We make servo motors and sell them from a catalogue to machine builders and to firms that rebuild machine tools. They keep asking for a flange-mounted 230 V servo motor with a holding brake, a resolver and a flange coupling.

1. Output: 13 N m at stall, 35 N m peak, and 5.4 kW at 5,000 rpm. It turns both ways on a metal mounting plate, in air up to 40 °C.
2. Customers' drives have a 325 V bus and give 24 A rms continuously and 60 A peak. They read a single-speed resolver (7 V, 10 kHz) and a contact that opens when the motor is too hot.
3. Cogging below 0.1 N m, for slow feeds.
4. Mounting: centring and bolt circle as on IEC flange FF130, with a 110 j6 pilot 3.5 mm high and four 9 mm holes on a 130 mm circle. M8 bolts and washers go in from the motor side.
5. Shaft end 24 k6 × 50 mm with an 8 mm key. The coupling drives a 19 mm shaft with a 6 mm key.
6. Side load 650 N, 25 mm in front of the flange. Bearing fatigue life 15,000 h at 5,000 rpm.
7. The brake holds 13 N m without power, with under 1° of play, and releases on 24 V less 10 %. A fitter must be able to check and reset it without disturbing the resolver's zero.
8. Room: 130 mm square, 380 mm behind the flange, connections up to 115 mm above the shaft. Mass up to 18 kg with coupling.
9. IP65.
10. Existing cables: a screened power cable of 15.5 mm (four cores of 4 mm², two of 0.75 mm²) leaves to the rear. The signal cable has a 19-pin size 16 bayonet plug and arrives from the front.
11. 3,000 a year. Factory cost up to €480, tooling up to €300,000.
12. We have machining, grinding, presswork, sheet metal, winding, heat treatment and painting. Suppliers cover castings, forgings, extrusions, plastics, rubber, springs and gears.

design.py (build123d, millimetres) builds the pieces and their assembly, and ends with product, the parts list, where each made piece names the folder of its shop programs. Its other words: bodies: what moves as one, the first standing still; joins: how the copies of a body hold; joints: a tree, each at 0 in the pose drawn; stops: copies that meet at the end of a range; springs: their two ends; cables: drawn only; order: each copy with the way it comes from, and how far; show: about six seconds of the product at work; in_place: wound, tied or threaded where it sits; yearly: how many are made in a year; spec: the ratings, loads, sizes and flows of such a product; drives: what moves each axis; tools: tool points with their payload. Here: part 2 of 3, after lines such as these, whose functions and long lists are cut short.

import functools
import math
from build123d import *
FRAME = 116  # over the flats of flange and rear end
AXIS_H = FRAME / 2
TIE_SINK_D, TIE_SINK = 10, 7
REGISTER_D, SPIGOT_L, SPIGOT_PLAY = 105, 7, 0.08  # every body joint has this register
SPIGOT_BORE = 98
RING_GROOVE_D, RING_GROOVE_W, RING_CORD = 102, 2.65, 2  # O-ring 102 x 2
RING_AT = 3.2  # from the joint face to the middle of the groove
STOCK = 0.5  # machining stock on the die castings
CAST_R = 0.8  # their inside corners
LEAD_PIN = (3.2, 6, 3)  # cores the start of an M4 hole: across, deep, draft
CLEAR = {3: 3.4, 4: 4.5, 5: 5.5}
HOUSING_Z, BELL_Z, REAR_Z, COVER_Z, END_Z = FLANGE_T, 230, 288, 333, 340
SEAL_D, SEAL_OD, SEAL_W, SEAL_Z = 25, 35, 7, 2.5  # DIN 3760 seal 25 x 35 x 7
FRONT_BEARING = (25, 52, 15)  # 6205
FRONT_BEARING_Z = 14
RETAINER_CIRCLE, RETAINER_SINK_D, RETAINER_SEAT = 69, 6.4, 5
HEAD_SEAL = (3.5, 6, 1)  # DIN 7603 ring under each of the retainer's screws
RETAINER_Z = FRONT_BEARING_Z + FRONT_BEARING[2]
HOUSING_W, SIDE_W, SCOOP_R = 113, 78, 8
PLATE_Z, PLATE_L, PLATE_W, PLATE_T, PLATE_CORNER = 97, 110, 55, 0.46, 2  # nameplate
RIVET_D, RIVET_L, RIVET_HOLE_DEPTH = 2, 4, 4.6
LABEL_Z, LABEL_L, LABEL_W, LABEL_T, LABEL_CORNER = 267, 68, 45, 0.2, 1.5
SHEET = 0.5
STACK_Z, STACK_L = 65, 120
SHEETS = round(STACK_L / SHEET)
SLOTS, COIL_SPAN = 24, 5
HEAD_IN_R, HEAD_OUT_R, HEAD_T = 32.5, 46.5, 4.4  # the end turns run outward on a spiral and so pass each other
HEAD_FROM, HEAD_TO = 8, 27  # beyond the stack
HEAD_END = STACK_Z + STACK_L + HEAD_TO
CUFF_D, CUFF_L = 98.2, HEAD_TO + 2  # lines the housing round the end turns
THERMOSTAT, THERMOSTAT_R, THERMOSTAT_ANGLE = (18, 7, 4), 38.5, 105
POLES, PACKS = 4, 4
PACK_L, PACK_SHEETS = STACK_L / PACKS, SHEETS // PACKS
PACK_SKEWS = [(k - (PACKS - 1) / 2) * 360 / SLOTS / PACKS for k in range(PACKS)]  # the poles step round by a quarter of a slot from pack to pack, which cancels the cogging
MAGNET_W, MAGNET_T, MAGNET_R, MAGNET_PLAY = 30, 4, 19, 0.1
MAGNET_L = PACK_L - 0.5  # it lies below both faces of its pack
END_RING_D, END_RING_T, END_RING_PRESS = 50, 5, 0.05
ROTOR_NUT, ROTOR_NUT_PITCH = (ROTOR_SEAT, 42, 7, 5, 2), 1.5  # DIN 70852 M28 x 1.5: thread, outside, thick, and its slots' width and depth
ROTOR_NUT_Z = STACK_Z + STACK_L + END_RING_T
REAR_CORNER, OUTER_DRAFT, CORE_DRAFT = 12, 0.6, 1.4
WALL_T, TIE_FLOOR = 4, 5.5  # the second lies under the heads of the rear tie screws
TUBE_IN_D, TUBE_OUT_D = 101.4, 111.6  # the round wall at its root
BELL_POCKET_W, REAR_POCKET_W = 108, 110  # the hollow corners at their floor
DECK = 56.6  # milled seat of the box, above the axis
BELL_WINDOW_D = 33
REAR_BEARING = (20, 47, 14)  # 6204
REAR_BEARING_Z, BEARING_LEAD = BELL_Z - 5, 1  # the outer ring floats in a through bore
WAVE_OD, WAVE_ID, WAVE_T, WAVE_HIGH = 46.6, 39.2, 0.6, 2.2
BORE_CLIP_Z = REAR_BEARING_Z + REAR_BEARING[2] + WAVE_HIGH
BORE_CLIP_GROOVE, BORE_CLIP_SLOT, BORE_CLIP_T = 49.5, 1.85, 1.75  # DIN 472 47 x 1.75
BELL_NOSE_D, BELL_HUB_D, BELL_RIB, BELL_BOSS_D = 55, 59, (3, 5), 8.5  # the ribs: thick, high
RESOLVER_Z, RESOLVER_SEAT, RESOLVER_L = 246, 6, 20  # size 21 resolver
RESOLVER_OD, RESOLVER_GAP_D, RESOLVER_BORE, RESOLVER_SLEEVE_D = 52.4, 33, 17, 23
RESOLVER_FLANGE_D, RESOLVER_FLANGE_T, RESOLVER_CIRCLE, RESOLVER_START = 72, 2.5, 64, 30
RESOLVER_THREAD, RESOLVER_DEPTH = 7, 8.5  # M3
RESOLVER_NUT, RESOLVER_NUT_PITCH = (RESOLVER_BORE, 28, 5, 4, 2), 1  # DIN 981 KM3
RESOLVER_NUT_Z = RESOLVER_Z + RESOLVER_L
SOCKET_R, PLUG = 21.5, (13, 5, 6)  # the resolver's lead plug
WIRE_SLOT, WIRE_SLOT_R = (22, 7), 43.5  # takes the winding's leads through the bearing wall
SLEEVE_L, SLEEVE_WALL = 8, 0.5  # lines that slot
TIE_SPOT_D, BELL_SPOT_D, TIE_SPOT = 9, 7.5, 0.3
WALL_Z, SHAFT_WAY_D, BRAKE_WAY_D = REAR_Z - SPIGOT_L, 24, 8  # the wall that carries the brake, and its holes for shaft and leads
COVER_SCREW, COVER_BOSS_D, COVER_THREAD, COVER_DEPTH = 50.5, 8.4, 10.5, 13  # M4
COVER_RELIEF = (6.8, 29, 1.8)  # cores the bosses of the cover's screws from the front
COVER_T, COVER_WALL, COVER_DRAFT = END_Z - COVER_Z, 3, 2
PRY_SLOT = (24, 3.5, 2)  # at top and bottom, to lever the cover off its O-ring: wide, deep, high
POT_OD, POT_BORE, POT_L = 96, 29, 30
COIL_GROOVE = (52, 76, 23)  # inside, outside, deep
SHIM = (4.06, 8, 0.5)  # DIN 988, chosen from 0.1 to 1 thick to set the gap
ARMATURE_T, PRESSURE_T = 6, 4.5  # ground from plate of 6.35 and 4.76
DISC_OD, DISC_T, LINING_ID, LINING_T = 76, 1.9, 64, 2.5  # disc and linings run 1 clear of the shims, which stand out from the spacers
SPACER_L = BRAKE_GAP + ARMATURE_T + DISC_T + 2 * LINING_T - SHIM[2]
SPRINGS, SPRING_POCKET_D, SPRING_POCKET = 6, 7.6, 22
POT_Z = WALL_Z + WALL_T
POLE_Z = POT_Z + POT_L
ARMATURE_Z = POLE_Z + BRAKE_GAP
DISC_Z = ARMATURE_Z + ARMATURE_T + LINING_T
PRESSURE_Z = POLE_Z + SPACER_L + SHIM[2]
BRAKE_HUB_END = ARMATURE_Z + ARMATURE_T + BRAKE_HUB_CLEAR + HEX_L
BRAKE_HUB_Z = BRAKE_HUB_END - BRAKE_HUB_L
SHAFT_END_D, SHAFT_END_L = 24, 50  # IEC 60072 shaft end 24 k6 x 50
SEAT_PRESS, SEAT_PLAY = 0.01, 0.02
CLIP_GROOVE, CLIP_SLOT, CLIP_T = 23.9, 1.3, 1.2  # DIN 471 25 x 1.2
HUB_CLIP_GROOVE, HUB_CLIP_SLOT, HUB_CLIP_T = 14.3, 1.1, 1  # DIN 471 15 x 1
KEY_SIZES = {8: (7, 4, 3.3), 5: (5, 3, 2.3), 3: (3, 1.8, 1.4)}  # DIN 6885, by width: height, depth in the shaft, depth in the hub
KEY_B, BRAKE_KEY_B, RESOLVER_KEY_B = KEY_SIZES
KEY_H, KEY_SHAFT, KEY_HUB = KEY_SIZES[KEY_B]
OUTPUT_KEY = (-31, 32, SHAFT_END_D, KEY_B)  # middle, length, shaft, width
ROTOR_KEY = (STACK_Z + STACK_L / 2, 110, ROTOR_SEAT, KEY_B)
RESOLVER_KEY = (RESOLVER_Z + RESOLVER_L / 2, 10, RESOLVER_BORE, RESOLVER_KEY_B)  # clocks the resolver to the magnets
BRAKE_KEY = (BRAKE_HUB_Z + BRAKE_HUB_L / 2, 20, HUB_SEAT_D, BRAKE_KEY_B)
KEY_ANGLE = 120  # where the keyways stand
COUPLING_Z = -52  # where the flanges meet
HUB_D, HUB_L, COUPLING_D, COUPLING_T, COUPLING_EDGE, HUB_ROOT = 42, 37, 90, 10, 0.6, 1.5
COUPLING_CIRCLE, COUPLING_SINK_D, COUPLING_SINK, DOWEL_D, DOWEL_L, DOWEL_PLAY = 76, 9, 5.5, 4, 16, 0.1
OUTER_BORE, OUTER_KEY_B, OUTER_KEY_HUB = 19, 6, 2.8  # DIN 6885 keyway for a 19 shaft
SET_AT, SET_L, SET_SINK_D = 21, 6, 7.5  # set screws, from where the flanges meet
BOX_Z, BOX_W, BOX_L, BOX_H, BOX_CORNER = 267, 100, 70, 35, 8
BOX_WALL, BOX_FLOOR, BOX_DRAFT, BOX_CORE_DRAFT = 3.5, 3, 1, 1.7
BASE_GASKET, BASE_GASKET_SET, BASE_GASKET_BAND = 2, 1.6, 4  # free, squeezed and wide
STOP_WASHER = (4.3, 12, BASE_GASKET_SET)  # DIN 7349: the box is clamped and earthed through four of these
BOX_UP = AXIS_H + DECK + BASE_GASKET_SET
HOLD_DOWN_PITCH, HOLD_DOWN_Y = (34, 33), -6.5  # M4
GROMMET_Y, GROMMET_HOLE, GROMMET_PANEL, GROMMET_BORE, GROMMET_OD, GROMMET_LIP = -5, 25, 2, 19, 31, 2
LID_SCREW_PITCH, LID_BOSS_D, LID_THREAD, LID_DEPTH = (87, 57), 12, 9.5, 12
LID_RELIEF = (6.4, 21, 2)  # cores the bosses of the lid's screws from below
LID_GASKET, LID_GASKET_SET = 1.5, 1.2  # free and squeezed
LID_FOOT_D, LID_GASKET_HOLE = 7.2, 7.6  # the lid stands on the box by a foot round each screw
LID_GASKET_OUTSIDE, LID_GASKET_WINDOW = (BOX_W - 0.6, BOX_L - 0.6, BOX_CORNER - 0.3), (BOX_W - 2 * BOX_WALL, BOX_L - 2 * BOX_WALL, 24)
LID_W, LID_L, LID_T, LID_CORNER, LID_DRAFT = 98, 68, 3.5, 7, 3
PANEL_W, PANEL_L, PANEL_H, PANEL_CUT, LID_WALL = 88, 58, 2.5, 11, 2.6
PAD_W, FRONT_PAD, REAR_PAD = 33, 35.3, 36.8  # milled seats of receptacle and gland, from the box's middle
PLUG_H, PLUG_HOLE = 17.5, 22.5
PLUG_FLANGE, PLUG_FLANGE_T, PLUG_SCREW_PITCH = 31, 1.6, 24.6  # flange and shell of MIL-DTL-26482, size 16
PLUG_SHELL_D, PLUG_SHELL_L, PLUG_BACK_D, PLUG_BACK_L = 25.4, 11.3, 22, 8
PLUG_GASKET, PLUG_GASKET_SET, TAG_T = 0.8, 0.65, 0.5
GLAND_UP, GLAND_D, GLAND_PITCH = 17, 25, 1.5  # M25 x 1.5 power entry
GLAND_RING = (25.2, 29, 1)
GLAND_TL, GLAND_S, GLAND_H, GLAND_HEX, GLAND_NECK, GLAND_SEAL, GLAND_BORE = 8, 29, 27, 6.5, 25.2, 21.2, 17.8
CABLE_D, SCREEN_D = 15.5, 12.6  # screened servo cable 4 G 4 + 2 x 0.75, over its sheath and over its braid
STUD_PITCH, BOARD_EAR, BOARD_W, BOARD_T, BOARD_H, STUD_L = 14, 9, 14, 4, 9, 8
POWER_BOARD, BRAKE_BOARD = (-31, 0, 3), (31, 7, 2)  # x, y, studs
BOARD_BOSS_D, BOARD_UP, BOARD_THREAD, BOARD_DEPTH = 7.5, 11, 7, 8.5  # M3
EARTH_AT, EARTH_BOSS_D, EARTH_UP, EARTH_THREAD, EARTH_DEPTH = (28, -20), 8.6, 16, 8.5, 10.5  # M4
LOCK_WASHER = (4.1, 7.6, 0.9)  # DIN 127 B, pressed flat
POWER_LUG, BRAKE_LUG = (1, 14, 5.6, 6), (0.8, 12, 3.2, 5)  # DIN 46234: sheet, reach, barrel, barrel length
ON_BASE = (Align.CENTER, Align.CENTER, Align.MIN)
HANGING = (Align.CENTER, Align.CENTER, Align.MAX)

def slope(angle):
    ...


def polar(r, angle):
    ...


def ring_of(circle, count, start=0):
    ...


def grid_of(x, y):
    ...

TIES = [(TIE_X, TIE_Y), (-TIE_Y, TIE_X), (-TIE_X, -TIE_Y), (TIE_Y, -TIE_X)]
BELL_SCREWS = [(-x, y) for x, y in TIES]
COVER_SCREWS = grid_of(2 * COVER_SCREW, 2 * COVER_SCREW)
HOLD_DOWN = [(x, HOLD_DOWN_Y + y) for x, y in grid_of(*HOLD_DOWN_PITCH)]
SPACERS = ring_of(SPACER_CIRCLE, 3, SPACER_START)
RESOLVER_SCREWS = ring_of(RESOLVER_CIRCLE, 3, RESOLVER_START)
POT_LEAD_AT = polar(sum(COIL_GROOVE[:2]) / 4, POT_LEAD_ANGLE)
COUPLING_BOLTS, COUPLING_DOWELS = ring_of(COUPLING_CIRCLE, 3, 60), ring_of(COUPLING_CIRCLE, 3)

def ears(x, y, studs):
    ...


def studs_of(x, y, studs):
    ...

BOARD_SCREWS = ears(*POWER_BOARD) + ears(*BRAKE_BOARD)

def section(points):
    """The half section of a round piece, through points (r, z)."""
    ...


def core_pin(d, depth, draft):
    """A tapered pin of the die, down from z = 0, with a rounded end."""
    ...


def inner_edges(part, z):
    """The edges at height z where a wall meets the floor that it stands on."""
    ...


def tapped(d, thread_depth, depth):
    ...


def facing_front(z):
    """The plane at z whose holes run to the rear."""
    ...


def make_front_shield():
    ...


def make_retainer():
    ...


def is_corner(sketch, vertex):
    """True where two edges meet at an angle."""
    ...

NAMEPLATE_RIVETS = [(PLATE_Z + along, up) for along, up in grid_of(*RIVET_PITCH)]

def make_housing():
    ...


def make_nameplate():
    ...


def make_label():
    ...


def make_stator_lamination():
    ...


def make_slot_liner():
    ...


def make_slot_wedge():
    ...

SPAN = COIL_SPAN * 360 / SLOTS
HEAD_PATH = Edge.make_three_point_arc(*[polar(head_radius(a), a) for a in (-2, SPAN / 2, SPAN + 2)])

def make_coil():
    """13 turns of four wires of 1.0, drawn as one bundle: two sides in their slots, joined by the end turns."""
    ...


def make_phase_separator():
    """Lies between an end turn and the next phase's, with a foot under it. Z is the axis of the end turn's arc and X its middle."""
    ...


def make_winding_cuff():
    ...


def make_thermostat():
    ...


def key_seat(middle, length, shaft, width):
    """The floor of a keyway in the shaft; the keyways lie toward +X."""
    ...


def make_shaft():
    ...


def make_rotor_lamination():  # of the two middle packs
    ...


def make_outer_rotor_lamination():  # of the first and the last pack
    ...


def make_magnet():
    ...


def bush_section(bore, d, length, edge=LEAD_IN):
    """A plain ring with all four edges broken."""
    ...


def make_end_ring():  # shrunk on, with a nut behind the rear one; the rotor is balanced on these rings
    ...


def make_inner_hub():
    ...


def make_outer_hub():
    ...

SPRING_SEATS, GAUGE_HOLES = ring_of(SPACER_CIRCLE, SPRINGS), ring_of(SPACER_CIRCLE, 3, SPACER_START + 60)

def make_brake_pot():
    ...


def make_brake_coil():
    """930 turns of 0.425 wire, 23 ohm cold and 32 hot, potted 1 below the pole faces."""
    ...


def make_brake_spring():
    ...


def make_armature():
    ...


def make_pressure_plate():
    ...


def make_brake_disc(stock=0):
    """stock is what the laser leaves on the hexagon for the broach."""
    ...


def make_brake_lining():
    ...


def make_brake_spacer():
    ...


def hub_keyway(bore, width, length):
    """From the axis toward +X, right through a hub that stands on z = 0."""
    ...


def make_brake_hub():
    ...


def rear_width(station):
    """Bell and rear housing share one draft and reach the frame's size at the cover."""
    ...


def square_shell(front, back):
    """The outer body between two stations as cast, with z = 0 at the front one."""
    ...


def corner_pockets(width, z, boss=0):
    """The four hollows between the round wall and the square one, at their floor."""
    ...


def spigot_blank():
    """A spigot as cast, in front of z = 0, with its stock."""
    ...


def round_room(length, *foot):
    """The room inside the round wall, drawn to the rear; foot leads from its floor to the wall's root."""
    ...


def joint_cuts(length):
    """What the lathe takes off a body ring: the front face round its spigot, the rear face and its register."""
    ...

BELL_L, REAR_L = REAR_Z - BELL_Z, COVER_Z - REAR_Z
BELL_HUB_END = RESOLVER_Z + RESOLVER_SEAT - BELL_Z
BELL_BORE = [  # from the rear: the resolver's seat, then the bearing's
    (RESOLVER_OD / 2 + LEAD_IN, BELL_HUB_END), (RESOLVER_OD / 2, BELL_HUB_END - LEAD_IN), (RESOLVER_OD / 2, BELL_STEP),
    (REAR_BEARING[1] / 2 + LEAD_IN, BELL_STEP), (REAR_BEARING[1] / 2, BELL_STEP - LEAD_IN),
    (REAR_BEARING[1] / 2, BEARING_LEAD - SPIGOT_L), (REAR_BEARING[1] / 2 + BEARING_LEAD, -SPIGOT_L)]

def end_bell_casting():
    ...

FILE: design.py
def make_end_bell():
    bosses = RESOLVER_CIRCLE / 2 + BELL_BOSS_D
    with BuildPart() as bell:
        add(end_bell_casting())
        for cut in joint_cuts(BELL_L):
            revolve(cut, Axis.Z, mode=Mode.SUBTRACT)
        revolve(section([(REGISTER_D, -SPIGOT_L), *reversed(BELL_BORE), (bosses, BELL_HUB_END), (bosses, BELL_L), (0, BELL_L), (0, -2 * SPIGOT_L), (REGISTER_D, -2 * SPIGOT_L)]), Axis.Z, mode=Mode.SUBTRACT)
        with Locations((0, 0, BORE_CLIP_Z - BELL_Z)):
            Cylinder(BORE_CLIP_GROOVE / 2, BORE_CLIP_SLOT, align=ON_BASE, mode=Mode.SUBTRACT)
        with Locations(*[(x, y, WALL_T) for x, y in TIES]):
            Cylinder(CLEAR[5] / 2, WALL_T, align=HANGING, mode=Mode.SUBTRACT)
        with Locations(*[(x, y, WALL_T - TIE_SPOT) for x, y in BELL_SCREWS]):  # its own screws keep bearing and resolver in place when the brake comes off
            Cylinder(BELL_SPOT_D / 2, WALL_T, align=ON_BASE, mode=Mode.SUBTRACT)
            Cylinder(CLEAR[4] / 2, WALL_T, align=HANGING, mode=Mode.SUBTRACT)
        with Locations(*[(x, y, BELL_HUB_END) for x, y in RESOLVER_SCREWS]):
            add(tapped(3, RESOLVER_THREAD, RESOLVER_DEPTH), mode=Mode.SUBTRACT)
        with BuildSketch(Plane.XZ.offset(-DECK)):  # the box's seat
            Rectangle(2 * FRAME, 3 * BELL_L)
        extrude(amount=-5, mode=Mode.SUBTRACT)
        with BuildSketch(Plane.XZ.offset(-DECK)):  # way of the leads, and the box's screws
            with Locations((0, BOX_Z + GROMMET_Y - BELL_Z)):
                Circle(BELL_WINDOW_D / 2)
            with Locations(*[(x, BOX_Z + y - BELL_Z) for x, y in HOLD_DOWN]):
                Circle(4 / 2)
        extrude(amount=15, mode=Mode.SUBTRACT)
    return bell.part


POT_SEAT = POT_Z - REAR_Z  # the floor of the brake's register


@functools.cache
def rear_housing_casting():
    front, floor, r = -SPIGOT_L - STOCK, POT_SEAT + STOCK, POT_OD / 2 - STOCK
    with BuildPart() as casting:
        add(square_shell(REAR_Z, COVER_Z))
        revolve(spigot_blank(), Axis.Z)
        revolve(round_room(REAR_L + STOCK, (r - 0.2, floor), (r, 0), (TUBE_IN_D / 2, 3)), Axis.Z, mode=Mode.SUBTRACT)
        extrude(corner_pockets(REAR_POCKET_W, TIE_FLOOR, COVER_BOSS_D + 2), amount=REAR_L, taper=-CORE_DRAFT, mode=Mode.SUBTRACT)
        for z in (floor, -STOCK, TIE_FLOOR):
            fillet(inner_edges(casting.part, z), CAST_R)
        with Locations((0, 0, front)):
            Cone(SHAFT_WAY_D / 2, SHAFT_WAY_D / 2 + 0.4, floor - front, align=ON_BASE, mode=Mode.SUBTRACT)
        with Locations(facing_front(-STOCK)):
            with Locations(*COVER_SCREWS):
                add(core_pin(*COVER_RELIEF), mode=Mode.SUBTRACT)
        with Locations(*[(x, y, REAR_L + STOCK) for x, y in COVER_SCREWS]):
            add(core_pin(*LEAD_PIN), mode=Mode.SUBTRACT)
    return casting.part


def make_rear_housing():
    with BuildPart() as housing:
        add(rear_housing_casting())
        for cut in joint_cuts(REAR_L):
            revolve(cut, Axis.Z, mode=Mode.SUBTRACT)
        with Locations((0, 0, -SPIGOT_L)):
            Cylinder(REGISTER_D, 2, align=HANGING, mode=Mode.SUBTRACT)
        with Locations((0, 0, POT_SEAT)):
            Cylinder(POT_OD / 2, POT_L, align=ON_BASE, mode=Mode.SUBTRACT)
        with Locations(*[(x, y, TIE_FLOOR - TIE_SPOT) for x, y in TIES]):
            Cylinder(TIE_SPOT_D / 2, TIE_FLOOR, align=ON_BASE, mode=Mode.SUBTRACT)
            Cylinder(CLEAR[5] / 2, TIE_FLOOR, align=HANGING, mode=Mode.SUBTRACT)
        with Locations(*SPACERS):
            Hole(CLEAR[4] / 2)
        with Locations(POT_LEAD_AT):
            Hole(BRAKE_WAY_D / 2)
        with Locations(*[(x, y, REAR_L) for x, y in COVER_SCREWS]):
            add(tapped(4, COVER_THREAD, COVER_DEPTH), mode=Mode.SUBTRACT)
    return housing.part


@functools.cache
def pry_slots():
    """What the die's core fills at the top and the bottom of the cover's rim."""
    wide, deep, high = PRY_SLOT
    with BuildPart() as slots:
        with BuildSketch(Plane.XY.offset(-STOCK)):
            with GridLocations(1, FRAME, 1, 2):
                RectangleRounded(wide, 2 * deep, 2)
        extrude(amount=high + STOCK, taper=6)
        fillet(slots.edges().group_by(Axis.Z)[-1], CAST_R)
    return slots.part


@functools.cache
def rear_cover_casting():
    inner, tip, floor = SPIGOT_BORE / 2, -SPIGOT_L, COVER_T - COVER_WALL
    with BuildPart() as casting:
        with BuildSketch(Plane.XY.offset(-STOCK)):
            RectangleRounded(FRAME, FRAME, REAR_CORNER)
        extrude(amount=COVER_T + STOCK, taper=COVER_DRAFT)
        fillet(casting.faces().sort_by(Axis.Z)[-1].edges(), 1.5)
        revolve(section([(0, tip), (REGISTER_D / 2 + STOCK, tip), (REGISTER_D / 2 + STOCK + 0.3, 0), (0, 0)]), Axis.Z)
        revolve(section([(0, tip), (inner, tip), (inner - 0.6, floor, 2), (0, floor)]), Axis.Z, mode=Mode.SUBTRACT)
        extrude(corner_pockets(REAR_POCKET_W - 1, floor - 0.5, COVER_BOSS_D + 1), amount=-floor - STOCK, taper=-4, mode=Mode.SUBTRACT)
        for z in (-STOCK, floor - 0.5):
            fillet(inner_edges(casting.part, z), 0.6)
        add(pry_slots(), mode=Mode.SUBTRACT)
    return casting.part


def make_rear_cover():
    with BuildPart() as cover:
        add(rear_cover_casting())
        for cut in joint_cuts(0)[:2]:
            revolve(cut, Axis.Z, mode=Mode.SUBTRACT)
        with Locations(*COVER_SCREWS):
            Hole(CLEAR[4] / 2)
    return cover.part


# ---------------------------------------------------------------- terminal box

def box_opening(inset):
    """The room of the box at its rim, between the bosses of the lid's screws."""
    with BuildSketch() as room:
        Rectangle(BOX_W - 2 * inset, BOX_L - 2 * inset)
        for x, y in grid_of(*LID_SCREW_PITCH):
            with Locations((x + math.copysign(5, x), y + math.copysign(5, y))):
                RectangleRounded(LID_BOSS_D + 10, LID_BOSS_D + 10, LID_BOSS_D / 2, mode=Mode.SUBTRACT)
        fillet([v for v in room.vertices() if is_corner(room.sketch, v)], 2)
    return room.sketch


@functools.cache
def terminal_box_casting():
    top = BOX_H + STOCK
    with BuildPart() as casting:
        with BuildSketch(Plane.XY.offset(top)) as rim:
            RectangleRounded(BOX_W, BOX_L, BOX_CORNER)
            with Locations((0, (REAR_PAD - FRONT_PAD) / 2)):
                RectangleRounded(PAD_W, FRONT_PAD + REAR_PAD + 2 * (STOCK + BOX_H * slope(BOX_DRAFT)), CAST_R)
            fillet([v for v in rim.vertices() if is_corner(rim.sketch_local, v)], 0.5)
        extrude(amount=-top - STOCK, taper=BOX_DRAFT)
        with BuildSketch(Plane.XY.offset(top)):
            add(box_opening(BOX_WALL))
        extrude(amount=BOX_FLOOR - top, taper=BOX_CORE_DRAFT, mode=Mode.SUBTRACT)
        with Locations(*[(x, y, BOX_FLOOR - 1) for x, y in BOARD_SCREWS]):
            Cone(BOARD_BOSS_D / 2 + 0.5, BOARD_BOSS_D / 2, BOARD_UP - BOX_FLOOR + 1, align=ON_BASE)
        with Locations((*EARTH_AT, BOX_FLOOR - 1)):
            Cone(EARTH_BOSS_D / 2 + 0.7, EARTH_BOSS_D / 2, EARTH_UP - BOX_FLOOR + 1, align=ON_BASE)
        fillet(inner_edges(casting.part, BOX_FLOOR), CAST_R)
        with Locations((0, GROMMET_Y, GROMMET_PANEL)):  # seat of the grommet
            Cone(GROMMET_OD / 2 + 0.5, GROMMET_OD / 2 + 1, BOX_FLOOR - GROMMET_PANEL, align=ON_BASE, mode=Mode.SUBTRACT)
            Hole(GROMMET_HOLE / 2)
        with Locations(facing_front(-STOCK)):
            with Locations(*grid_of(*LID_SCREW_PITCH)):
                add(core_pin(*LID_RELIEF), mode=Mode.SUBTRACT)
        with Locations(*[(x, y, top) for x, y in grid_of(*LID_SCREW_PITCH)], (*EARTH_AT, EARTH_UP)):
            add(core_pin(*LEAD_PIN), mode=Mode.SUBTRACT)
    return casting.part


def make_terminal_box():
    with BuildPart() as box:
        add(terminal_box_casting())
        with Locations((0, (REAR_PAD - FRONT_PAD) / 2)):
            Box(2 * BOX_W, FRONT_PAD + REAR_PAD, BOX_H, align=ON_BASE, mode=Mode.INTERSECT)
        with Locations(*[(x, y, BOX_H) for x, y in grid_of(*LID_SCREW_PITCH)]):
            add(tapped(4, LID_THREAD, LID_DEPTH), mode=Mode.SUBTRACT)
        with Locations(*[(x, y, BOARD_UP) for x, y in BOARD_SCREWS]):
            add(tapped(3, BOARD_THREAD, BOARD_DEPTH), mode=Mode.SUBTRACT)
        with Locations((*EARTH_AT, EARTH_UP)):
            add(tapped(4, EARTH_THREAD, EARTH_DEPTH), mode=Mode.SUBTRACT)
        with Locations(*HOLD_DOWN):
            Hole(CLEAR[4] / 2)
        with BuildSketch(Plane.XZ.offset(FRONT_PAD)):
            with Locations((0, PLUG_H)):
                Circle(PLUG_HOLE / 2)
                with GridLocations(PLUG_SCREW_PITCH, PLUG_SCREW_PITCH, 2, 2):
                    Circle(3 / 2)
        extrude(amount=-7, mode=Mode.SUBTRACT)
        with BuildSketch(Plane.XZ.offset(-REAR_PAD)):
            with Locations((0, GLAND_UP)):
                Circle(GLAND_D / 2)
        extrude(amount=8, mode=Mode.SUBTRACT)
    return box.part


def make_box_lid():
    with BuildPart() as lid:
        with BuildSketch():
            RectangleRounded(LID_W, LID_L, LID_CORNER)
        extrude(amount=LID_T, taper=LID_DRAFT)
        fillet(lid.faces().sort_by(Axis.Z)[-1].edges(), 0.8)
        with BuildSketch(Plane.XY.offset(LID_T)) as panel:
            Rectangle(PANEL_W, PANEL_L)
            chamfer(panel.vertices(), PANEL_CUT)
            fillet(panel.vertices(), 5)
        extrude(amount=PANEL_H, taper=15)
        fillet(lid.faces().sort_by(Axis.Z)[-1].edges(), 0.8)
        fillet(inner_edges(lid.part, LID_T), 0.6)
        with BuildSketch() as hollow:
            Rectangle(PANEL_W - 2 * LID_WALL, PANEL_L - 2 * LID_WALL)
            chamfer(hollow.vertices(), PANEL_CUT - 1.5)
            fillet(hollow.vertices(), 4)
        extrude(amount=LID_T + PANEL_H - LID_WALL, taper=15, mode=Mode.SUBTRACT)
        fillet(lid.faces().filter_by(Axis.Z).sort_by(Axis.Z)[1].edges(), 1)
        with Locations(*grid_of(*LID_SCREW_PITCH)):
            with Locations((0, 0, -LID_GASKET_SET)):
                Cone(LID_FOOT_D / 2 - 0.1, LID_FOOT_D / 2, LID_GASKET_SET, align=ON_BASE)
                Cone(CLEAR[4] / 2 + 0.2, CLEAR[4] / 2, LID_GASKET_SET + LID_T, align=ON_BASE, mode=Mode.SUBTRACT)
    return lid.part


def make_lid_gasket():
    with BuildPart() as gasket:
        with BuildSketch():
            RectangleRounded(*LID_GASKET_OUTSIDE)
            RectangleRounded(*LID_GASKET_WINDOW, mode=Mode.SUBTRACT)
            with Locations(*grid_of(*LID_SCREW_PITCH)):
                Circle(LID_GASKET_HOLE / 2, mode=Mode.SUBTRACT)
        extrude(amount=LID_GASKET)
    return gasket.part


def round_stops(room):
    """Length, width and corner of an outline that passes the four stop washers at this distance."""
    corner = STOP_WASHER[1] / 2 + room
    return HOLD_DOWN_PITCH[0] + 2 * corner, HOLD_DOWN_PITCH[1] + 2 * corner, corner


BASE_GASKET_WINDOW, BASE_GASKET_OUTSIDE = round_stops(0.2), round_stops(0.2 + BASE_GASKET_BAND)


def make_base_gasket():
    with BuildPart() as gasket:
        with BuildSketch():
            RectangleRounded(*BASE_GASKET_OUTSIDE)
            RectangleRounded(*BASE_GASKET_WINDOW, mode=Mode.SUBTRACT)
        extrude(amount=BASE_GASKET)
    return gasket.part


# ---------------------------------------------------------------- bought parts

CAP_HEAD = {3: (5.5, 2.5), 4: (7, 3), 5: (8.5, 4)}  # ISO 4762: head, key
PAN_HEAD = {3: (5.6, 2.4), 4: (8, 3.1)}  # ISO 7045: head, height


def shank(d, length):
    return [(d / 2, 0), (d / 2, 0.12 * d - length), (0.38 * d, -length), (0, -length)]


def make_cap_screw(d, length):
    head, key = CAP_HEAD[d]
    with BuildPart() as screw:
        revolve(section([(0, d), (0.45 * head, d), (head / 2, 0.9 * d), (head / 2, 0), *shank(d, length)]), Axis.Z)
        with BuildSketch(Plane.XY.offset(d)):
            RegularPolygon(key / 2, 6, major_radius=False)
        extrude(amount=-0.55 * d, mode=Mode.SUBTRACT)
    return screw.part


def make_pan_screw(d, length):
    head, high = PAN_HEAD[d]
    with BuildPart() as screw:
        revolve(section([(0, high), (head / 2, high, 0.55 * high), (head / 2, 0), *shank(d, length)]), Axis.Z)
        with BuildSketch(Plane.XY.offset(high)):
            Rectangle(d, 0.22 * d)
            Rectangle(0.22 * d, d)
        extrude(amount=-0.55 * high, mode=Mode.SUBTRACT)
    return screw.part


def make_button_screw(length):  # ISO 7380 M4
    with BuildPart() as screw:
        revolve(section([(0, 2.2), (1.6, 2.2), (2.9, 1.6, 2), (3.8, 0.35), (3.8, 0), *shank(4, length)]), Axis.Z)
        with BuildSketch(Plane.XY.offset(2.2)):
            RegularPolygon(2.5 / 2, 6, major_radius=False)
        extrude(amount=-1.3, mode=Mode.SUBTRACT)
    return screw.part


def make_set_screw():  # ISO 4026 M6
    with BuildPart() as screw:
        revolve(section([(0, 0), *shank(6, SET_L)]), Axis.Z)
        with BuildSketch():
            RegularPolygon(3 / 2, 6, major_radius=False)
        extrude(amount=-2.4, mode=Mode.SUBTRACT)
    return screw.part


def hexagon(across, z, high):
    with BuildPart() as nut:
        with Locations((0, 0, z)):
            Cylinder(0.578 * across, high, align=ON_BASE)
        chamfer(nut.faces().sort_by(Axis.Z)[-1].edges(), 0.05 * across)
        with BuildSketch(Plane.XY.offset(z)):
            RegularPolygon(across / 2, 6, major_radius=False)
        extrude(amount=high, mode=Mode.INTERSECT)
    return nut.part


def make_nut(d, across, high):
    with BuildPart() as nut:
        add(hexagon(across, 0, high))
        Hole(d / 2)
    return nut.part


def make_slotted_nut(d, outside, thick, slot_w, slot_deep):
    with BuildPart() as nut:
        revolve(bush_section(d, outside, thick), Axis.Z)
        with PolarLocations(outside / 2, 4, 45):
            Box(2 * slot_deep, slot_w, thick, align=ON_BASE, mode=Mode.SUBTRACT)
    return nut.part


def make_washer(bore, d, thick):
    with BuildPart() as washer:
        Cylinder(d / 2, thick, align=ON_BASE)
        Hole(bore / 2)
    return washer.part


def make_lock_washer():
    with BuildPart() as washer:
        add(make_washer(*LOCK_WASHER))
        Box(LOCK_WASHER[1], 0.4, LOCK_WASHER[2], align=(Align.MIN, Align.CENTER, Align.MIN), mode=Mode.SUBTRACT)
    return washer.part


def make_dowel(length):
    with BuildPart() as pin:
        Cylinder(DOWEL_D / 2, length, align=ON_BASE)
        chamfer(pin.edges().filter_by(GeomType.CIRCLE), 0.4)
    return pin.part


def make_rivet():  # ISO 8746 grooved pin
    with BuildPart() as pin:
        revolve(section([(0, 1.2), (1.75, 1.2, 1.1), (1.75, 0), *shank(RIVET_D, RIVET_L)]), Axis.Z)
    return pin.part


def make_key(length, width):
    with BuildPart() as key:
        with BuildSketch():
            SlotOverall(length, width)
        extrude(amount=KEY_SIZES[width][0])
        chamfer(key.edges().filter_by(Axis.Z, reverse=True), 0.3 if width > 3 else 0.2)
    return key.part


def ball_track(bore, d, width, play=0):
    """The ring of room that a bearing's balls run through."""
    with BuildPart() as track:
        with Locations((0, 0, width / 2)):
            Torus((bore + d) / 4, 0.15 * (d - bore) + play)
    return track.part


def make_inner_ring(bore, d, width):
    with BuildPart() as ring:
        revolve(bush_section(bore, bore + 8.6, width, 0.5), Axis.Z)
        add(ball_track(bore, d, width, 0.03), mode=Mode.SUBTRACT)
    return ring.part


def make_outer_ring(bore, d, width):
    """With the balls and seals, which lie a little below its faces."""
    a, b, r = bore / 2 + 4.35, d / 2 - 4, d / 2
    with BuildPart() as ring:
        revolve(section([(a, 0.5), (b, 0.5), (b, 0), (r - 0.6, 0), (r, 0.6), (r, width - 0.6), (r - 0.6, width), (b, width), (b, width - 0.5), (a, width - 0.5)]), Axis.Z)
        add(ball_track(bore, d, width))
    return ring.part


def make_o_ring():
    with BuildPart() as ring:
        Torus((RING_GROOVE_D + RING_CORD) / 2, RING_CORD / 2)
    return ring.part


def make_shaft_seal():
    r, room, w = SEAL_D / 2, (SEAL_OD - SEAL_D) / 2, SEAL_W
    ring = [(0.93, 0), (1, 0.1), (1, 0.9), (0.93, 1), (0.76, 1), (0.72, 0.95), (0.72, 0.28)]
    lip = [(0.3, 0.28), (0.25, 0.42), (0.3, 0.56), (0.38, 0.62), (0.38, 0.88), (0.3, 0.95), (0.23, 0.95), (0, 0.72), (0.205, 0.28), (0, 0.1), (0, 0.04), (0.22, 0)]
    with BuildPart() as seal:
        revolve(section([*[(r + a * room, b * w) for a, b in ring], *[(r + a * w, b * w) for a, b in lip]]), Axis.Z)
    return seal.part


def make_wave_washer():
    turns, wave = range(0, 360, 10), (WAVE_HIGH - WAVE_T) / 2
    rims = [Edge.make_spline([(*polar(d / 2, a), wave + wave * math.cos(math.radians(3 * a))) for a in turns], periodic=True) for d in (WAVE_ID, WAVE_OD)]
    with BuildPart() as washer:
        extrude(Face.make_surface_from_curves(*rims), amount=WAVE_T, dir=(0, 0, 1))
    return washer.part


def make_shaft_circlip(groove, thick, lug, back, eye, gap):  # DIN 471
    inner = groove / 2
    across = gap / 2 + eye
    with BuildPart() as ring:
        with BuildSketch() as flat:
            with Locations((0, 0.2 * back)):
                Circle(inner + 0.8 * back)
            with Locations((-across, -0.6 * inner), (across, -0.6 * inner)):
                Rectangle(2 * eye, inner + lug, align=(Align.CENTER, Align.MAX))
            Circle(inner + lug, mode=Mode.INTERSECT)
            Circle(inner, mode=Mode.SUBTRACT)
            Rectangle(gap, inner + 2 * lug, align=(Align.CENTER, Align.MAX), mode=Mode.SUBTRACT)
            fillet(flat.vertices(), 0.15 * back)
            with Locations(*[(side * across, -math.sqrt((inner + lug - eye) ** 2 - across**2)) for side in (-1, 1)]):
                Circle(eye / 2, mode=Mode.SUBTRACT)
        extrude(amount=thick)
    return ring.part


def make_bore_circlip():  # DIN 472 47 x 1.75
    outer, lug, back, eye, gap = BORE_CLIP_GROOVE / 2, 6.4, 4.4, 2.5, 7.3
    reach, across = outer - lug + eye, gap / 2 + eye
    turn = math.asin(across / reach)
    with BuildPart() as ring:
        with BuildSketch() as flat:
            Circle(outer + back)
            with Locations((0, -0.2 * back)):
                Circle(outer - 0.8 * back, mode=Mode.SUBTRACT)
            with Locations(Rot(0, 0, math.degrees(turn))):
                with Locations((-gap / 4, -outer)):
                    Rectangle(2 * eye + gap / 2, 2 * lug)
            mirror(about=Plane.YZ)
            Circle(outer, mode=Mode.INTERSECT)
            Rectangle(gap, 2 * outer, align=(Align.CENTER, Align.MAX), mode=Mode.SUBTRACT)
            fillet(flat.vertices(), 0.2 * back)
            with Locations(*[(side * across, -reach * math.cos(turn)) for side in (-1, 1)]):
                Circle(eye / 2, mode=Mode.SUBTRACT)
        extrude(amount=BORE_CLIP_T)
    return ring.part


def make_resolver_stator():
    with BuildPart() as stator:
        revolve(bush_section(RESOLVER_GAP_D + 0.6, RESOLVER_OD - SEAT_PLAY, RESOLVER_L), Axis.Z)
        with BuildSketch(Plane.XY.offset(RESOLVER_SEAT)):
            Circle(RESOLVER_FLANGE_D / 2)
            Circle(RESOLVER_OD / 2 - 1, mode=Mode.SUBTRACT)
            with BuildLine() as slot:  # slots, to set the zero
                CenterArc((0, 0), RESOLVER_CIRCLE / 2, RESOLVER_START - 10, 20)
            with PolarLocations(0, 3):
                SlotArc(slot.line.edge(), CLEAR[3], mode=Mode.SUBTRACT)
        extrude(amount=RESOLVER_FLANGE_T)
        with Locations((0, SOCKET_R, RESOLVER_L)):  # keyed socket
            Box(PLUG[0], PLUG[1], PLUG[2] - 2, align=HANGING, mode=Mode.SUBTRACT)
            with Locations((3, PLUG[1] / 2)):
                Box(1.5, 1.6, PLUG[2] - 2, align=HANGING, mode=Mode.SUBTRACT)
    return stator.part


def make_resolver_rotor():
    with BuildPart() as rotor:
        revolve(bush_section(RESOLVER_BORE, RESOLVER_SLEEVE_D, RESOLVER_L, 0.3), Axis.Z)
        with Locations((0, 0, 2), (0, 0, 11)):  # transformer and resolver windings
            add(make_washer(RESOLVER_SLEEVE_D - 1, RESOLVER_GAP_D, 7))
        add(hub_keyway(RESOLVER_BORE, RESOLVER_KEY_B, RESOLVER_L), mode=Mode.SUBTRACT)
    return rotor.part


def make_resolver_plug():
    with BuildPart() as plug:
        Box(PLUG[0] - 0.1, PLUG[1] - 0.1, PLUG[2], align=ON_BASE)
        with Locations((3, PLUG[1] / 2 - 0.1)):
            Box(1.4, 1.6, PLUG[2], align=ON_BASE)
    return plug.part


PINS = [(0, 0), *ring_of(8.6, 6, 30), *ring_of(16.6, 12, 15)]
INSERT_FACE = PLUG_FLANGE_T + PLUG_SHELL_L - 7


def make_receptacle_shell():
    """The flange lies on z = 0 and the mouth opens to +z."""
    r, mouth = PLUG_SHELL_D / 2, PLUG_FLANGE_T + PLUG_SHELL_L
    with BuildPart() as shell:
        with BuildSketch():
            RectangleRounded(PLUG_FLANGE, PLUG_FLANGE, 3)
            with GridLocations(PLUG_SCREW_PITCH, PLUG_SCREW_PITCH, 2, 2):
                Circle(3.2 / 2, mode=Mode.SUBTRACT)
        extrude(amount=PLUG_FLANGE_T)
        Cylinder(r, mouth, align=ON_BASE)
        chamfer(shell.faces().sort_by(Axis.Z)[-1].edges(), 0.3)
        Cylinder(PLUG_BACK_D / 2, PLUG_BACK_L, align=HANGING)
        with PolarLocations(r, 3, 90):  # bayonet pins
            with Locations(Location((0, 0, mouth - 3), (0, 90, 0))):
                Cylinder(1, 2)
        Hole(PLUG_BACK_D / 2 - 1)
        with Locations((0, 0, INSERT_FACE)):
            Cylinder(r - 1.2, PLUG_SHELL_L, align=ON_BASE, mode=Mode.SUBTRACT)
        Cylinder(PLUG_BACK_D / 2 - 0.3, 2, align=ON_BASE, mode=Mode.SUBTRACT)  # holds the insert's rib
    return shell.part


def make_receptacle_insert():
    with BuildPart() as insert:
        with Locations((0, 0, INSERT_FACE)):
            Cylinder(PLUG_BACK_D / 2 - 1, PLUG_BACK_L + INSERT_FACE, align=HANGING)
        Cylinder(PLUG_BACK_D / 2 - 0.3, 2, align=ON_BASE)
        add(make_receptacle_pins(), mode=Mode.SUBTRACT)
    return insert.part


def make_receptacle_pins():
    with BuildPart() as pins:
        with Locations(*[(x, y, -PLUG_BACK_L - 2) for x, y in PINS]):
            Cylinder(0.8, PLUG_BACK_L + INSERT_FACE + 8, align=ON_BASE)
        with Locations(*PINS):  # collars
            Cylinder(1.3, 2, align=HANGING)
        fillet(pins.edges().group_by(Axis.Z)[-1], 0.6)
    return pins.part


def make_receptacle_gasket():
    with BuildPart() as gasket:
        with BuildSketch():
            RectangleRounded(PLUG_FLANGE, PLUG_FLANGE, 3)
            Circle(PLUG_HOLE / 2, mode=Mode.SUBTRACT)
            with GridLocations(PLUG_SCREW_PITCH, PLUG_SCREW_PITCH, 2, 2):
                Circle(3.2 / 2, mode=Mode.SUBTRACT)
        extrude(amount=PLUG_GASKET)
    return gasket.part


def make_chain_tag():
    """The eye of the receptacle's cap chain."""
    with BuildPart() as tag:
        with BuildSketch():
            Circle(4.5)
            RectangleRounded(7, 9, 1.5, align=(Align.CENTER, Align.MIN))
            Circle(3.2 / 2, mode=Mode.SUBTRACT)
            with Locations((0, 6.5)):
                Circle(1, mode=Mode.SUBTRACT)
        extrude(amount=TAG_T)
    return tag.part


def make_gland_body():
    r, top, bore = GLAND_D / 2, 0.66 * GLAND_H, GLAND_BORE / 2
    with BuildPart() as body:
        add(hexagon(GLAND_S, 0, GLAND_HEX))
        revolve(section([(0, -GLAND_TL), (r - 0.7, -GLAND_TL), (r, 0.7 - GLAND_TL), (r, 0.5), (GLAND_NECK / 2, 0.5), (GLAND_NECK / 2, top), (0, top)]), Axis.Z)
        revolve(section([(0, -GLAND_TL), (bore, -GLAND_TL), (bore, GLAND_HEX), (GLAND_SEAL / 2, GLAND_HEX), (GLAND_SEAL / 2, top), (0, top)]), Axis.Z, mode=Mode.SUBTRACT)
    return body.part


def make_gland_seal():
    """As tightened on the cable."""
    bore, r = CABLE_D / 2, GLAND_SEAL / 2
    with BuildPart() as seal:
        revolve(section([(bore, GLAND_HEX), (r, GLAND_HEX), (r, 0.7 * GLAND_H), (GLAND_BORE / 2 + 0.3, 0.93 * GLAND_H), (bore, 0.93 * GLAND_H)]), Axis.Z)
    return seal.part


def make_gland_contact():
    """A ring of spring fingers that bears on the cable's braid all round; drawn as one cone"""
    braid, bore, t = SCREEN_D / 2, GLAND_BORE / 2, 0.3
    with BuildPart() as contact:
        revolve(section([(braid, 0), (braid + t, 0), (braid + t, 1), (bore, 4), (bore, GLAND_HEX), (bore - t, GLAND_HEX), (bore - t, 4.1), (braid, 1.1)]), Axis.Z)
    return contact.part


def make_gland_nut():
    low, mouth, neck = GLAND_HEX + 1, GLAND_BORE / 2 + 0.3, GLAND_NECK / 2 + 0.05
    with BuildPart() as nut:
        add(hexagon(GLAND_S, low, 0.64 * GLAND_H - low))
        revolve(section([(0, low), (0.48 * GLAND_S, low), (0.48 * GLAND_S, 0.84 * GLAND_H, 8), (mouth + 0.5, GLAND_H), (0, GLAND_H)]), Axis.Z)
        revolve(section([(0, low), (neck, low), (neck, 0.67 * GLAND_H), (GLAND_SEAL / 2, 0.67 * GLAND_H), (GLAND_SEAL / 2, 0.7 * GLAND_H), (mouth, 0.93 * GLAND_H), (mouth, GLAND_H), (0, GLAND_H)]), Axis.Z, mode=Mode.SUBTRACT)
    return nut.part


def make_grommet():
    with BuildPart() as grommet:
        with Locations((0, 0, -GROMMET_LIP / 2), (0, 0, GROMMET_PANEL + GROMMET_LIP / 2)):
            Cylinder(GROMMET_OD / 2, GROMMET_LIP)
        fillet(grommet.edges().filter_by(GeomType.CIRCLE), 0.4 * GROMMET_LIP)
        Cylinder(GROMMET_HOLE / 2, GROMMET_PANEL, align=ON_BASE)
        Cylinder(GROMMET_BORE / 2, GROMMET_OD, mode=Mode.SUBTRACT)
    return grommet.part


def make_lead_sleeve():
    """Pressed oval in the slot of the bearing wall."""
    with BuildPart() as sleeve:
        with BuildSketch():
            SlotOverall(*WIRE_SLOT)
            offset(amount=-SLEEVE_WALL, mode=Mode.SUBTRACT)
        extrude(amount=SLEEVE_L)
    return sleeve.part


def make_board(studs):
    with BuildPart() as board:
        with BuildSketch():
            RectangleRounded(BOARD_W, 2 * ears(0, 0, studs)[1][1] + 8, 6)
            with Locations(*ears(0, 0, studs)):
                Circle(CLEAR[3] / 2, mode=Mode.SUBTRACT)
        extrude(amount=BOARD_T)
        with Locations(*studs_of(0, 0, studs)):
            Cylinder(5.5, BOARD_H, align=ON_BASE)
        add(make_studs(studs), mode=Mode.SUBTRACT)
    return board.part


def make_studs(studs):
    """Each has a square head, which is moulded in, and a collar for the lugs."""
    with BuildPart() as brass:
        with Locations(*[(x, y, BOARD_T) for x, y in studs_of(0, 0, studs)]):
            Box(6, 6, 2, align=HANGING)
            Cylinder(4 / 2, BOARD_H - BOARD_T + STUD_L, align=ON_BASE)
            with Locations((0, 0, BOARD_H - BOARD_T)):
                Cylinder(4.5, 1.5, align=HANGING)
    return brass.part


def make_lug(thick, reach, barrel, barrel_l):
    """The ring lies on z = 0 and the wire leaves along +x."""
    with BuildPart() as lug:
        with BuildSketch():
            Circle(4)
            Rectangle(reach - barrel_l + 0.5, 0.7 * barrel, align=(Align.MIN, Align.CENTER))
            Circle(4.3 / 2, mode=Mode.SUBTRACT)
        extrude(amount=thick)
        with BuildSketch(Plane.YZ.offset(reach - barrel_l)):
            with Locations((0, barrel / 2)):
                Circle(barrel / 2)
                Circle(barrel / 2 - thick, mode=Mode.SUBTRACT)
        extrude(amount=barrel_l)
    return lug.part


# ---------------------------------------------------------------- places

MOTOR = Plane((0, 0, AXIS_H), x_dir=(-1, 0, 0), z_dir=(0, 1, 0)).location
BOX = Location((0, BOX_Z, BOX_UP))
RECEPTACLE = BOX * Location((0, -FRONT_PAD - PLUG_GASKET_SET, PLUG_H), (90, 0, 0))
GLAND_SEAT = REAR_PAD + GLAND_RING[2]
GLAND = BOX * Location((0, GLAND_SEAT, GLAND_UP), (-90, 0, 0))
LID_UP = BOX_H + LID_GASKET_SET
STUD_UP = BOARD_UP + BOARD_H
FIRST_SLOT = -15  # puts the middle phase's start under the box
TAG_SCREW = 3  # the upper left screw of the receptacle


def at(station, x=0, y=0, turn=0):
    return MOTOR * Location((x, y, station), (0, 0, turn))


def from_front(station, x=0, y=0):
    """A screw whose head faces the front."""
    return MOTOR * Location((x, y, station), (180, 0, 0))


def keyed(station):
    return at(station, turn=KEY_ANGLE)


def keyed_in(key):
    return keyed(0) * key_seat(*key).location * make_key(key[1], key[3])


def pack_sheets(pack):
    """The places of a rotor pack's sheets."""
    way_up = Location((0, 0, SHEET), (180, 0, 0)) if PACK_SKEWS[pack] < 0 else Location()
    return [keyed(STACK_Z + pack * PACK_L + k * SHEET) * way_up for k in range(PACK_SHEETS)]

def on_head(k, way):
    """At the foot of an end turn of coil k; way is 1 for the rear one and -1 for the front one."""
    centre = HEAD_PATH.arc_center
    arc = Plane(centre + (0, 0, way * (STACK_L / 2 + HEAD_FROM)), x_dir=HEAD_PATH @ 0.5 - centre, z_dir=(0, 0, way))
    return at(STACK_Z + STACK_L / 2, turn=FIRST_SLOT + k * 720 / SLOTS) * arc.location


def in_box(x, y, z, turn=0):
    return BOX * Location((x, y, z), (0, 0, turn))


def on_side(station, up, out, lean=0):
    """On the right side of the motor, with Z pointing out."""
    return Plane((out, station, AXIS_H + up), x_dir=(slope(lean), 1, 0), z_dir=(1, -slope(lean), 0)).location


def in_grommet(*points):
    return [(x, GROMMET_Y + y) for x, y in points]


# Where each lead rises into the box; the resolver's keep to the side away from the phases
PHASE_RISE = in_grommet((-3.2, -6), (-6.2, -2), (-4.5, 3))
THERMOSTAT_RISE = in_grommet((3.2, -7.6), (4.4, -7))
RESOLVER_RISE = in_grommet((6.6, -4), (7.6, -0.8), (7.4, 2.6))
BRAKE_RISE = in_grommet((2.4, 7.6), (0, 8))
POWER_STUDS, BRAKE_STUDS = studs_of(*POWER_BOARD), studs_of(*BRAKE_BOARD)
GLAND_MOUTH = GLAND_SEAT - GLAND_TL

# Each stud has the motor's lug below, barrel down, and the supply's lug on it, barrel up: stud, direction, lug
# They lie nearly one above the other, which keeps 4 mm of air between the phases.
STUDS = [*[(stud, POWER_LUG) for stud in POWER_STUDS], *[(stud, BRAKE_LUG) for stud in BRAKE_STUDS]]
MOTOR_LUGS = [(stud, turn, lug) for (stud, lug), turn in zip(STUDS, (0, -5, -15, 170, 185))]
SUPPLY_LUGS = [(stud, turn, lug) for (stud, lug), turn in zip(STUDS, (15, 10, 0, 160, 170))]
EARTH_TURN = 135


def lower_lug(stud, turn, lug):
    return in_box(*stud, STUD_UP + lug[0], turn) * Rot(180, 0, 0)


def upper_lug(stud, turn, lug):
    return in_box(*stud, STUD_UP + lug[0], turn)


EARTH_LUG = in_box(*EARTH_AT, EARTH_UP, EARTH_TURN)

if __name__ == "__main__":
    stator_sheet, middle_sheet, outer_sheet = make_stator_lamination(), make_rotor_lamination(), make_outer_rotor_lamination()
    liner, wedge, coil, separator, magnet = make_slot_liner(), make_slot_wedge(), make_coil(), make_phase_separator(), make_magnet()
    end_ring, hub_clip, o_ring = make_end_ring(), make_shaft_circlip(HUB_CLIP_GROOVE, HUB_CLIP_T, 3.6, 2.2, 1.7, 3.3), make_o_ring()
    spring, spacer, lining = make_brake_spring(), make_brake_spacer(), make_brake_lining()
    power_lug, brake_lug, stud_nut = make_lug(*POWER_LUG), make_lug(*BRAKE_LUG), make_nut(4, 7, 3.2)
    middle = STACK_Z + STACK_L / 2
    assembly = Compound(children=[
        at(HOUSING_Z) * make_housing(),  # Housing-1
        at(0) * make_front_shield(),  # Front shield-1
        at(BELL_Z) * make_end_bell(),  # End bell-1
        at(REAR_Z) * make_rear_housing(),  # Rear housing-1
        at(COVER_Z) * make_rear_cover(),  # Rear cover-1
        *[at(z) * o_ring for z in (HOUSING_Z + RING_AT, BELL_Z - RING_AT, REAR_Z - RING_AT, COVER_Z - RING_AT)],  # O-ring
        *[from_front(TIE_SINK, *p) * make_cap_screw(5, 16) for p in TIES],  # Front tie screw
        *[at(BELL_Z + WALL_T - TIE_SPOT, *p) * make_cap_screw(4, 16) for p in BELL_SCREWS],  # Bell screw
        *[at(REAR_Z + TIE_FLOOR - TIE_SPOT, *p) * make_cap_screw(5, 75) for p in TIES],  # Rear tie screw
        *[at(END_Z, *p) * make_button_screw(16) for p in COVER_SCREWS],  # Cover screw
        on_side(PLATE_Z, 0, HOUSING_W / 2) * make_nameplate(),  # Nameplate-1
        *[on_side(z, up, HOUSING_W / 2 + PLATE_T) * make_rivet() for z, up in NAMEPLATE_RIVETS],  # Drive rivet
        on_side(LABEL_Z, 0, rear_width(LABEL_Z) / 2, OUTER_DRAFT) * make_label(),  # Label-1
        # stator
        *[at(STACK_Z + k * SHEET) * stator_sheet for k in range(SHEETS)],  # Stator lamination
        *[at(middle, turn=k * 360 / SLOTS) * liner for k in range(SLOTS)],  # Slot liner
        *[at(middle, turn=k * 360 / SLOTS) * wedge for k in range(SLOTS)],  # Slot wedge
        *[at(middle, turn=FIRST_SLOT + k * 720 / SLOTS) * coil for k in range(SLOTS // 2)],  # Stator coil
        *[on_head(k, way) * separator for way in (-1, 1) for k in range(SLOTS // 2)],  # Phase separator
        *[at(z) * make_winding_cuff() for z in (STACK_Z - CUFF_L, STACK_Z + STACK_L)],  # Winding cuff
        at(HEAD_END, *polar(THERMOSTAT_R, THERMOSTAT_ANGLE), THERMOSTAT_ANGLE - 90) * make_thermostat(),  # Thermostat-1
        # rotor
        keyed(0) * make_shaft(),  # Shaft-1
        *[place * middle_sheet for pack in (1, 2) for place in pack_sheets(pack)],  # Rotor lamination
        *[place * outer_sheet for pack in (0, 3) for place in pack_sheets(pack)],  # Outer rotor lamination
        *[keyed(STACK_Z + (k + 0.5) * PACK_L - MAGNET_L / 2) * pole * magnet for k, skew in enumerate(PACK_SKEWS) for pole in PolarLocations(MAGNET_R, POLES, 45 + skew)],  # Magnet
        *[keyed(z) * end_ring for z in (STACK_Z - END_RING_T, STACK_Z + STACK_L)],  # End ring
        keyed(ROTOR_NUT_Z) * make_slotted_nut(*ROTOR_NUT),  # Rotor nut-1
        keyed_in(ROTOR_KEY),  # Rotor key-1
        # bearings and seal
        keyed(FRONT_BEARING_Z) * make_inner_ring(*FRONT_BEARING),  # Front bearing inner ring-1
        at(FRONT_BEARING_Z) * make_outer_ring(*FRONT_BEARING),  # Front bearing outer ring-1
        keyed(FRONT_BEARING_Z - CLIP_T) * make_shaft_circlip(CLIP_GROOVE, CLIP_T, 4.4, 3, 2, 4.2),  # Shaft circlip-1
        at(RETAINER_Z) * make_retainer(),  # Bearing retainer-1
        *[from_front(RETAINER_SEAT, *p) * make_washer(*HEAD_SEAL) for p in ring_of(RETAINER_CIRCLE, 4)],  # Screw sealing ring
        *[from_front(RETAINER_SEAT - HEAD_SEAL[2], *p) * make_cap_screw(3, 30) for p in ring_of(RETAINER_CIRCLE, 4)],  # Retainer screw
        at(SEAL_Z) * make_shaft_seal(),  # Shaft seal-1
        keyed(REAR_BEARING_Z) * make_inner_ring(*REAR_BEARING),  # Rear bearing inner ring-1
        at(REAR_BEARING_Z) * make_outer_ring(*REAR_BEARING),  # Rear bearing outer ring-1
        at(BORE_CLIP_Z - WAVE_HIGH, turn=90) * make_wave_washer(),  # Wave washer-1
        at(BORE_CLIP_Z) * make_bore_circlip(),  # Bore circlip-1
        # resolver
        at(RESOLVER_Z) * make_resolver_stator(),  # Resolver stator-1
        keyed(RESOLVER_Z) * make_resolver_rotor(),  # Resolver rotor-1
        keyed_in(RESOLVER_KEY),  # Resolver key-1
        *[at(RESOLVER_Z + RESOLVER_SEAT + RESOLVER_FLANGE_T, *p) * make_cap_screw(3, 8) for p in RESOLVER_SCREWS],  # Resolver screw
        keyed(RESOLVER_NUT_Z) * make_slotted_nut(*RESOLVER_NUT),  # Resolver nut-1
        at(RESOLVER_NUT_Z + 2 - PLUG[2], 0, SOCKET_R) * make_resolver_plug(),  # Resolver plug-1
        at(BELL_Z + (WALL_T - SLEEVE_L) / 2, 0, WIRE_SLOT_R) * make_lead_sleeve(),  # Lead sleeve-1
        # brake
        at(POT_Z) * make_brake_pot(),  # Brake pot-1
        at(POLE_Z - COIL_GROOVE[2]) * make_brake_coil(),  # Brake coil-1
        *[at(POLE_Z - SPRING_POCKET, *p) * spring for p in SPRING_SEATS],  # Brake spring
        at(ARMATURE_Z) * make_armature(),  # Armature-1
        keyed(DISC_Z) * make_brake_disc(),  # Brake disc-1
        *[keyed(z) * lining for z in (DISC_Z - LINING_T, DISC_Z + DISC_T)],  # Brake lining
        at(PRESSURE_Z) * make_pressure_plate(),  # Pressure plate-1
        *[at(POLE_Z, *p) * spacer for p in SPACERS],  # Brake spacer
        *[at(POLE_Z + SPACER_L, *p) * make_washer(*SHIM) for p in SPACERS],  # Brake shim
        *[at(PRESSURE_Z + PRESSURE_T, *p) * make_button_screw(30) for p in SPACERS],  # Brake screw
        *[from_front(WALL_Z, *p) * make_cap_screw(4, 12) for p in SPACERS],  # Pot screw
        keyed(BRAKE_HUB_Z) * make_brake_hub(),  # Brake hub-1
        keyed_in(BRAKE_KEY),  # Brake key-1
        *[keyed(z) * hub_clip for z in (BRAKE_HUB_Z - HUB_CLIP_T, BRAKE_HUB_END)],  # Brake circlip
        # coupling
        keyed_in(OUTPUT_KEY),  # Shaft key-1
        keyed(COUPLING_Z) * make_inner_hub(),  # Inner hub-1
        keyed(COUPLING_Z) * make_outer_hub(),  # Outer hub-1
        *[keyed(COUPLING_Z) * Location((*p, COUPLING_SINK - COUPLING_T), (180, 0, 0)) * make_cap_screw(5, 12) for p in COUPLING_BOLTS],  # Coupling bolt
        *[keyed(COUPLING_Z) * Pos(*p, -DOWEL_L / 2) * make_dowel(DOWEL_L) for p in COUPLING_DOWELS],  # Coupling dowel
        keyed(COUPLING_Z) * Location((SHAFT_END_D / 2 - KEY_SHAFT + KEY_H + SET_L, 0, SET_AT), (0, 90, 0)) * make_set_screw(),  # Set screw-1
        keyed(COUPLING_Z) * Location((OUTER_BORE / 2 + OUTER_KEY_HUB + SET_L, 0, -SET_AT), (0, 90, 0)) * make_set_screw(),  # Set screw-2
        # terminal box
        in_box(0, HOLD_DOWN_Y, -BASE_GASKET_SET) * make_base_gasket(),  # Base gasket-1
        *[in_box(*p, -BASE_GASKET_SET) * make_washer(*STOP_WASHER) for p in HOLD_DOWN],  # Stop washer
        BOX * make_terminal_box(),  # Terminal box-1
        *[in_box(*p, BOX_FLOOR) * make_pan_screw(4, 12) for p in HOLD_DOWN],  # Box screw
        in_box(0, GROMMET_Y, 0) * make_grommet(),  # Grommet-1
        in_box(*POWER_BOARD[:2], BOARD_UP) * make_board(POWER_BOARD[2]),  # Power board-1
        in_box(*POWER_BOARD[:2], BOARD_UP) * make_studs(POWER_BOARD[2]),  # Power terminal studs-1
        in_box(*BRAKE_BOARD[:2], BOARD_UP) * make_board(BRAKE_BOARD[2]),  # Brake board-1
        in_box(*BRAKE_BOARD[:2], BOARD_UP) * make_studs(BRAKE_BOARD[2]),  # Brake terminal studs-1
        *[in_box(*p, BOARD_UP + BOARD_T) * make_pan_screw(3, 10) for p in BOARD_SCREWS],  # Board screw
        *[place * power_lug for place in (*[lower_lug(*lug) for lug in MOTOR_LUGS[:3]], *[upper_lug(*lug) for lug in SUPPLY_LUGS[:3]], EARTH_LUG)],  # Power lug
        *[place * brake_lug for place in (*[lower_lug(*lug) for lug in MOTOR_LUGS[3:]], *[upper_lug(*lug) for lug in SUPPLY_LUGS[3:]])],  # Brake lug
        *[place * make_lock_washer() for place in (*[in_box(*stud, STUD_UP + 2 * lug[0]) for stud, _, lug in SUPPLY_LUGS], in_box(*EARTH_AT, EARTH_UP + POWER_LUG[0]))],  # Lock washer
        *[in_box(*stud, STUD_UP + 2 * lug[0] + LOCK_WASHER[2]) * stud_nut for stud, _, lug in SUPPLY_LUGS],  # Terminal nut
        in_box(*EARTH_AT, EARTH_UP + POWER_LUG[0] + LOCK_WASHER[2]) * make_pan_screw(4, 8),  # Earth screw-1
        RECEPTACLE * Pos(0, 0, -PLUG_GASKET_SET) * make_receptacle_gasket(),  # Receptacle gasket-1
        RECEPTACLE * make_receptacle_shell(),  # Receptacle shell-1
        RECEPTACLE * make_receptacle_insert(),  # Receptacle insert-1
        RECEPTACLE * make_receptacle_pins(),  # Receptacle pins-1
        RECEPTACLE * Pos(*grid_of(PLUG_SCREW_PITCH, PLUG_SCREW_PITCH)[TAG_SCREW], PLUG_FLANGE_T) * make_chain_tag(),  # Chain tag-1
        *[RECEPTACLE * Pos(*p, PLUG_FLANGE_T) * make_pan_screw(3, 6) for p in grid_of(PLUG_SCREW_PITCH, PLUG_SCREW_PITCH)[:TAG_SCREW]],  # Receptacle screw
        RECEPTACLE * Pos(*grid_of(PLUG_SCREW_PITCH, PLUG_SCREW_PITCH)[TAG_SCREW], PLUG_FLANGE_T + TAG_T) * make_pan_screw(3, 6),  # Tag screw-1
        GLAND * Pos(0, 0, -GLAND_RING[2]) * make_washer(*GLAND_RING),  # Gland sealing ring-1
        GLAND * make_gland_body(),  # Gland body-1
        GLAND * make_gland_contact(),  # Gland contact spring-1
        GLAND * make_gland_seal(),  # Gland seal-1
        GLAND * make_gland_nut(),  # Gland nut-1
        in_box(0, 0, BOX_H) * make_lid_gasket(),  # Lid gasket-1
        in_box(0, 0, LID_UP) * make_box_lid(),  # Box lid-1
        *[in_box(*p, LID_UP + LID_T) * make_pan_screw(4, 12) for p in grid_of(*LID_SCREW_PITCH)],  # Lid screw
    ])


# ---------------------------------------------------------------- wiring

def spot(place, point, way):
    """A point and a direction, given at a place, as a cable passes them."""
    start = (place * Pos(*point)).position
    return ["frame", [round(v, 2) for v in start], [round(v, 3) for v in ((place * Pos(*(Vector(point) + Vector(way)))).position - start).normalized()]]


def lead(d, colour, *spots):
    return {"d": d, "finish": f"{colour} rubber", "through": list(spots)}


def barrel(place, lug, way=-1):
    return spot(place, (lug[1] - 1, 0, lug[2] / 2), (way, 0, 0))


# Neighbouring coils lie 60 electrical degrees apart, so the phases start two coils apart. Each runs on through every
# third coil, inner end to inner and outer to outer, which reverses the current from pole to pole.
PHASE_STARTS, POLE_STEP = (1, -1, 3), SLOTS // 2 // POLES
STAR = sorted(first + (POLES - 1) * POLE_STEP for first in PHASE_STARTS)


def end_angle(k, outer):
    return FIRST_SLOT + k * 720 / SLOTS + (SPAN if outer else 0)


def coil_end(k, outer, way):
    """An end of coil k on top of its rear end turn; way is (outward, along the turn, toward the rear)."""
    return spot(at(HEAD_END - 0.5, turn=end_angle(k, outer)), (HEAD_OUT_R if outer else HEAD_IN_R, 0, 0), way)
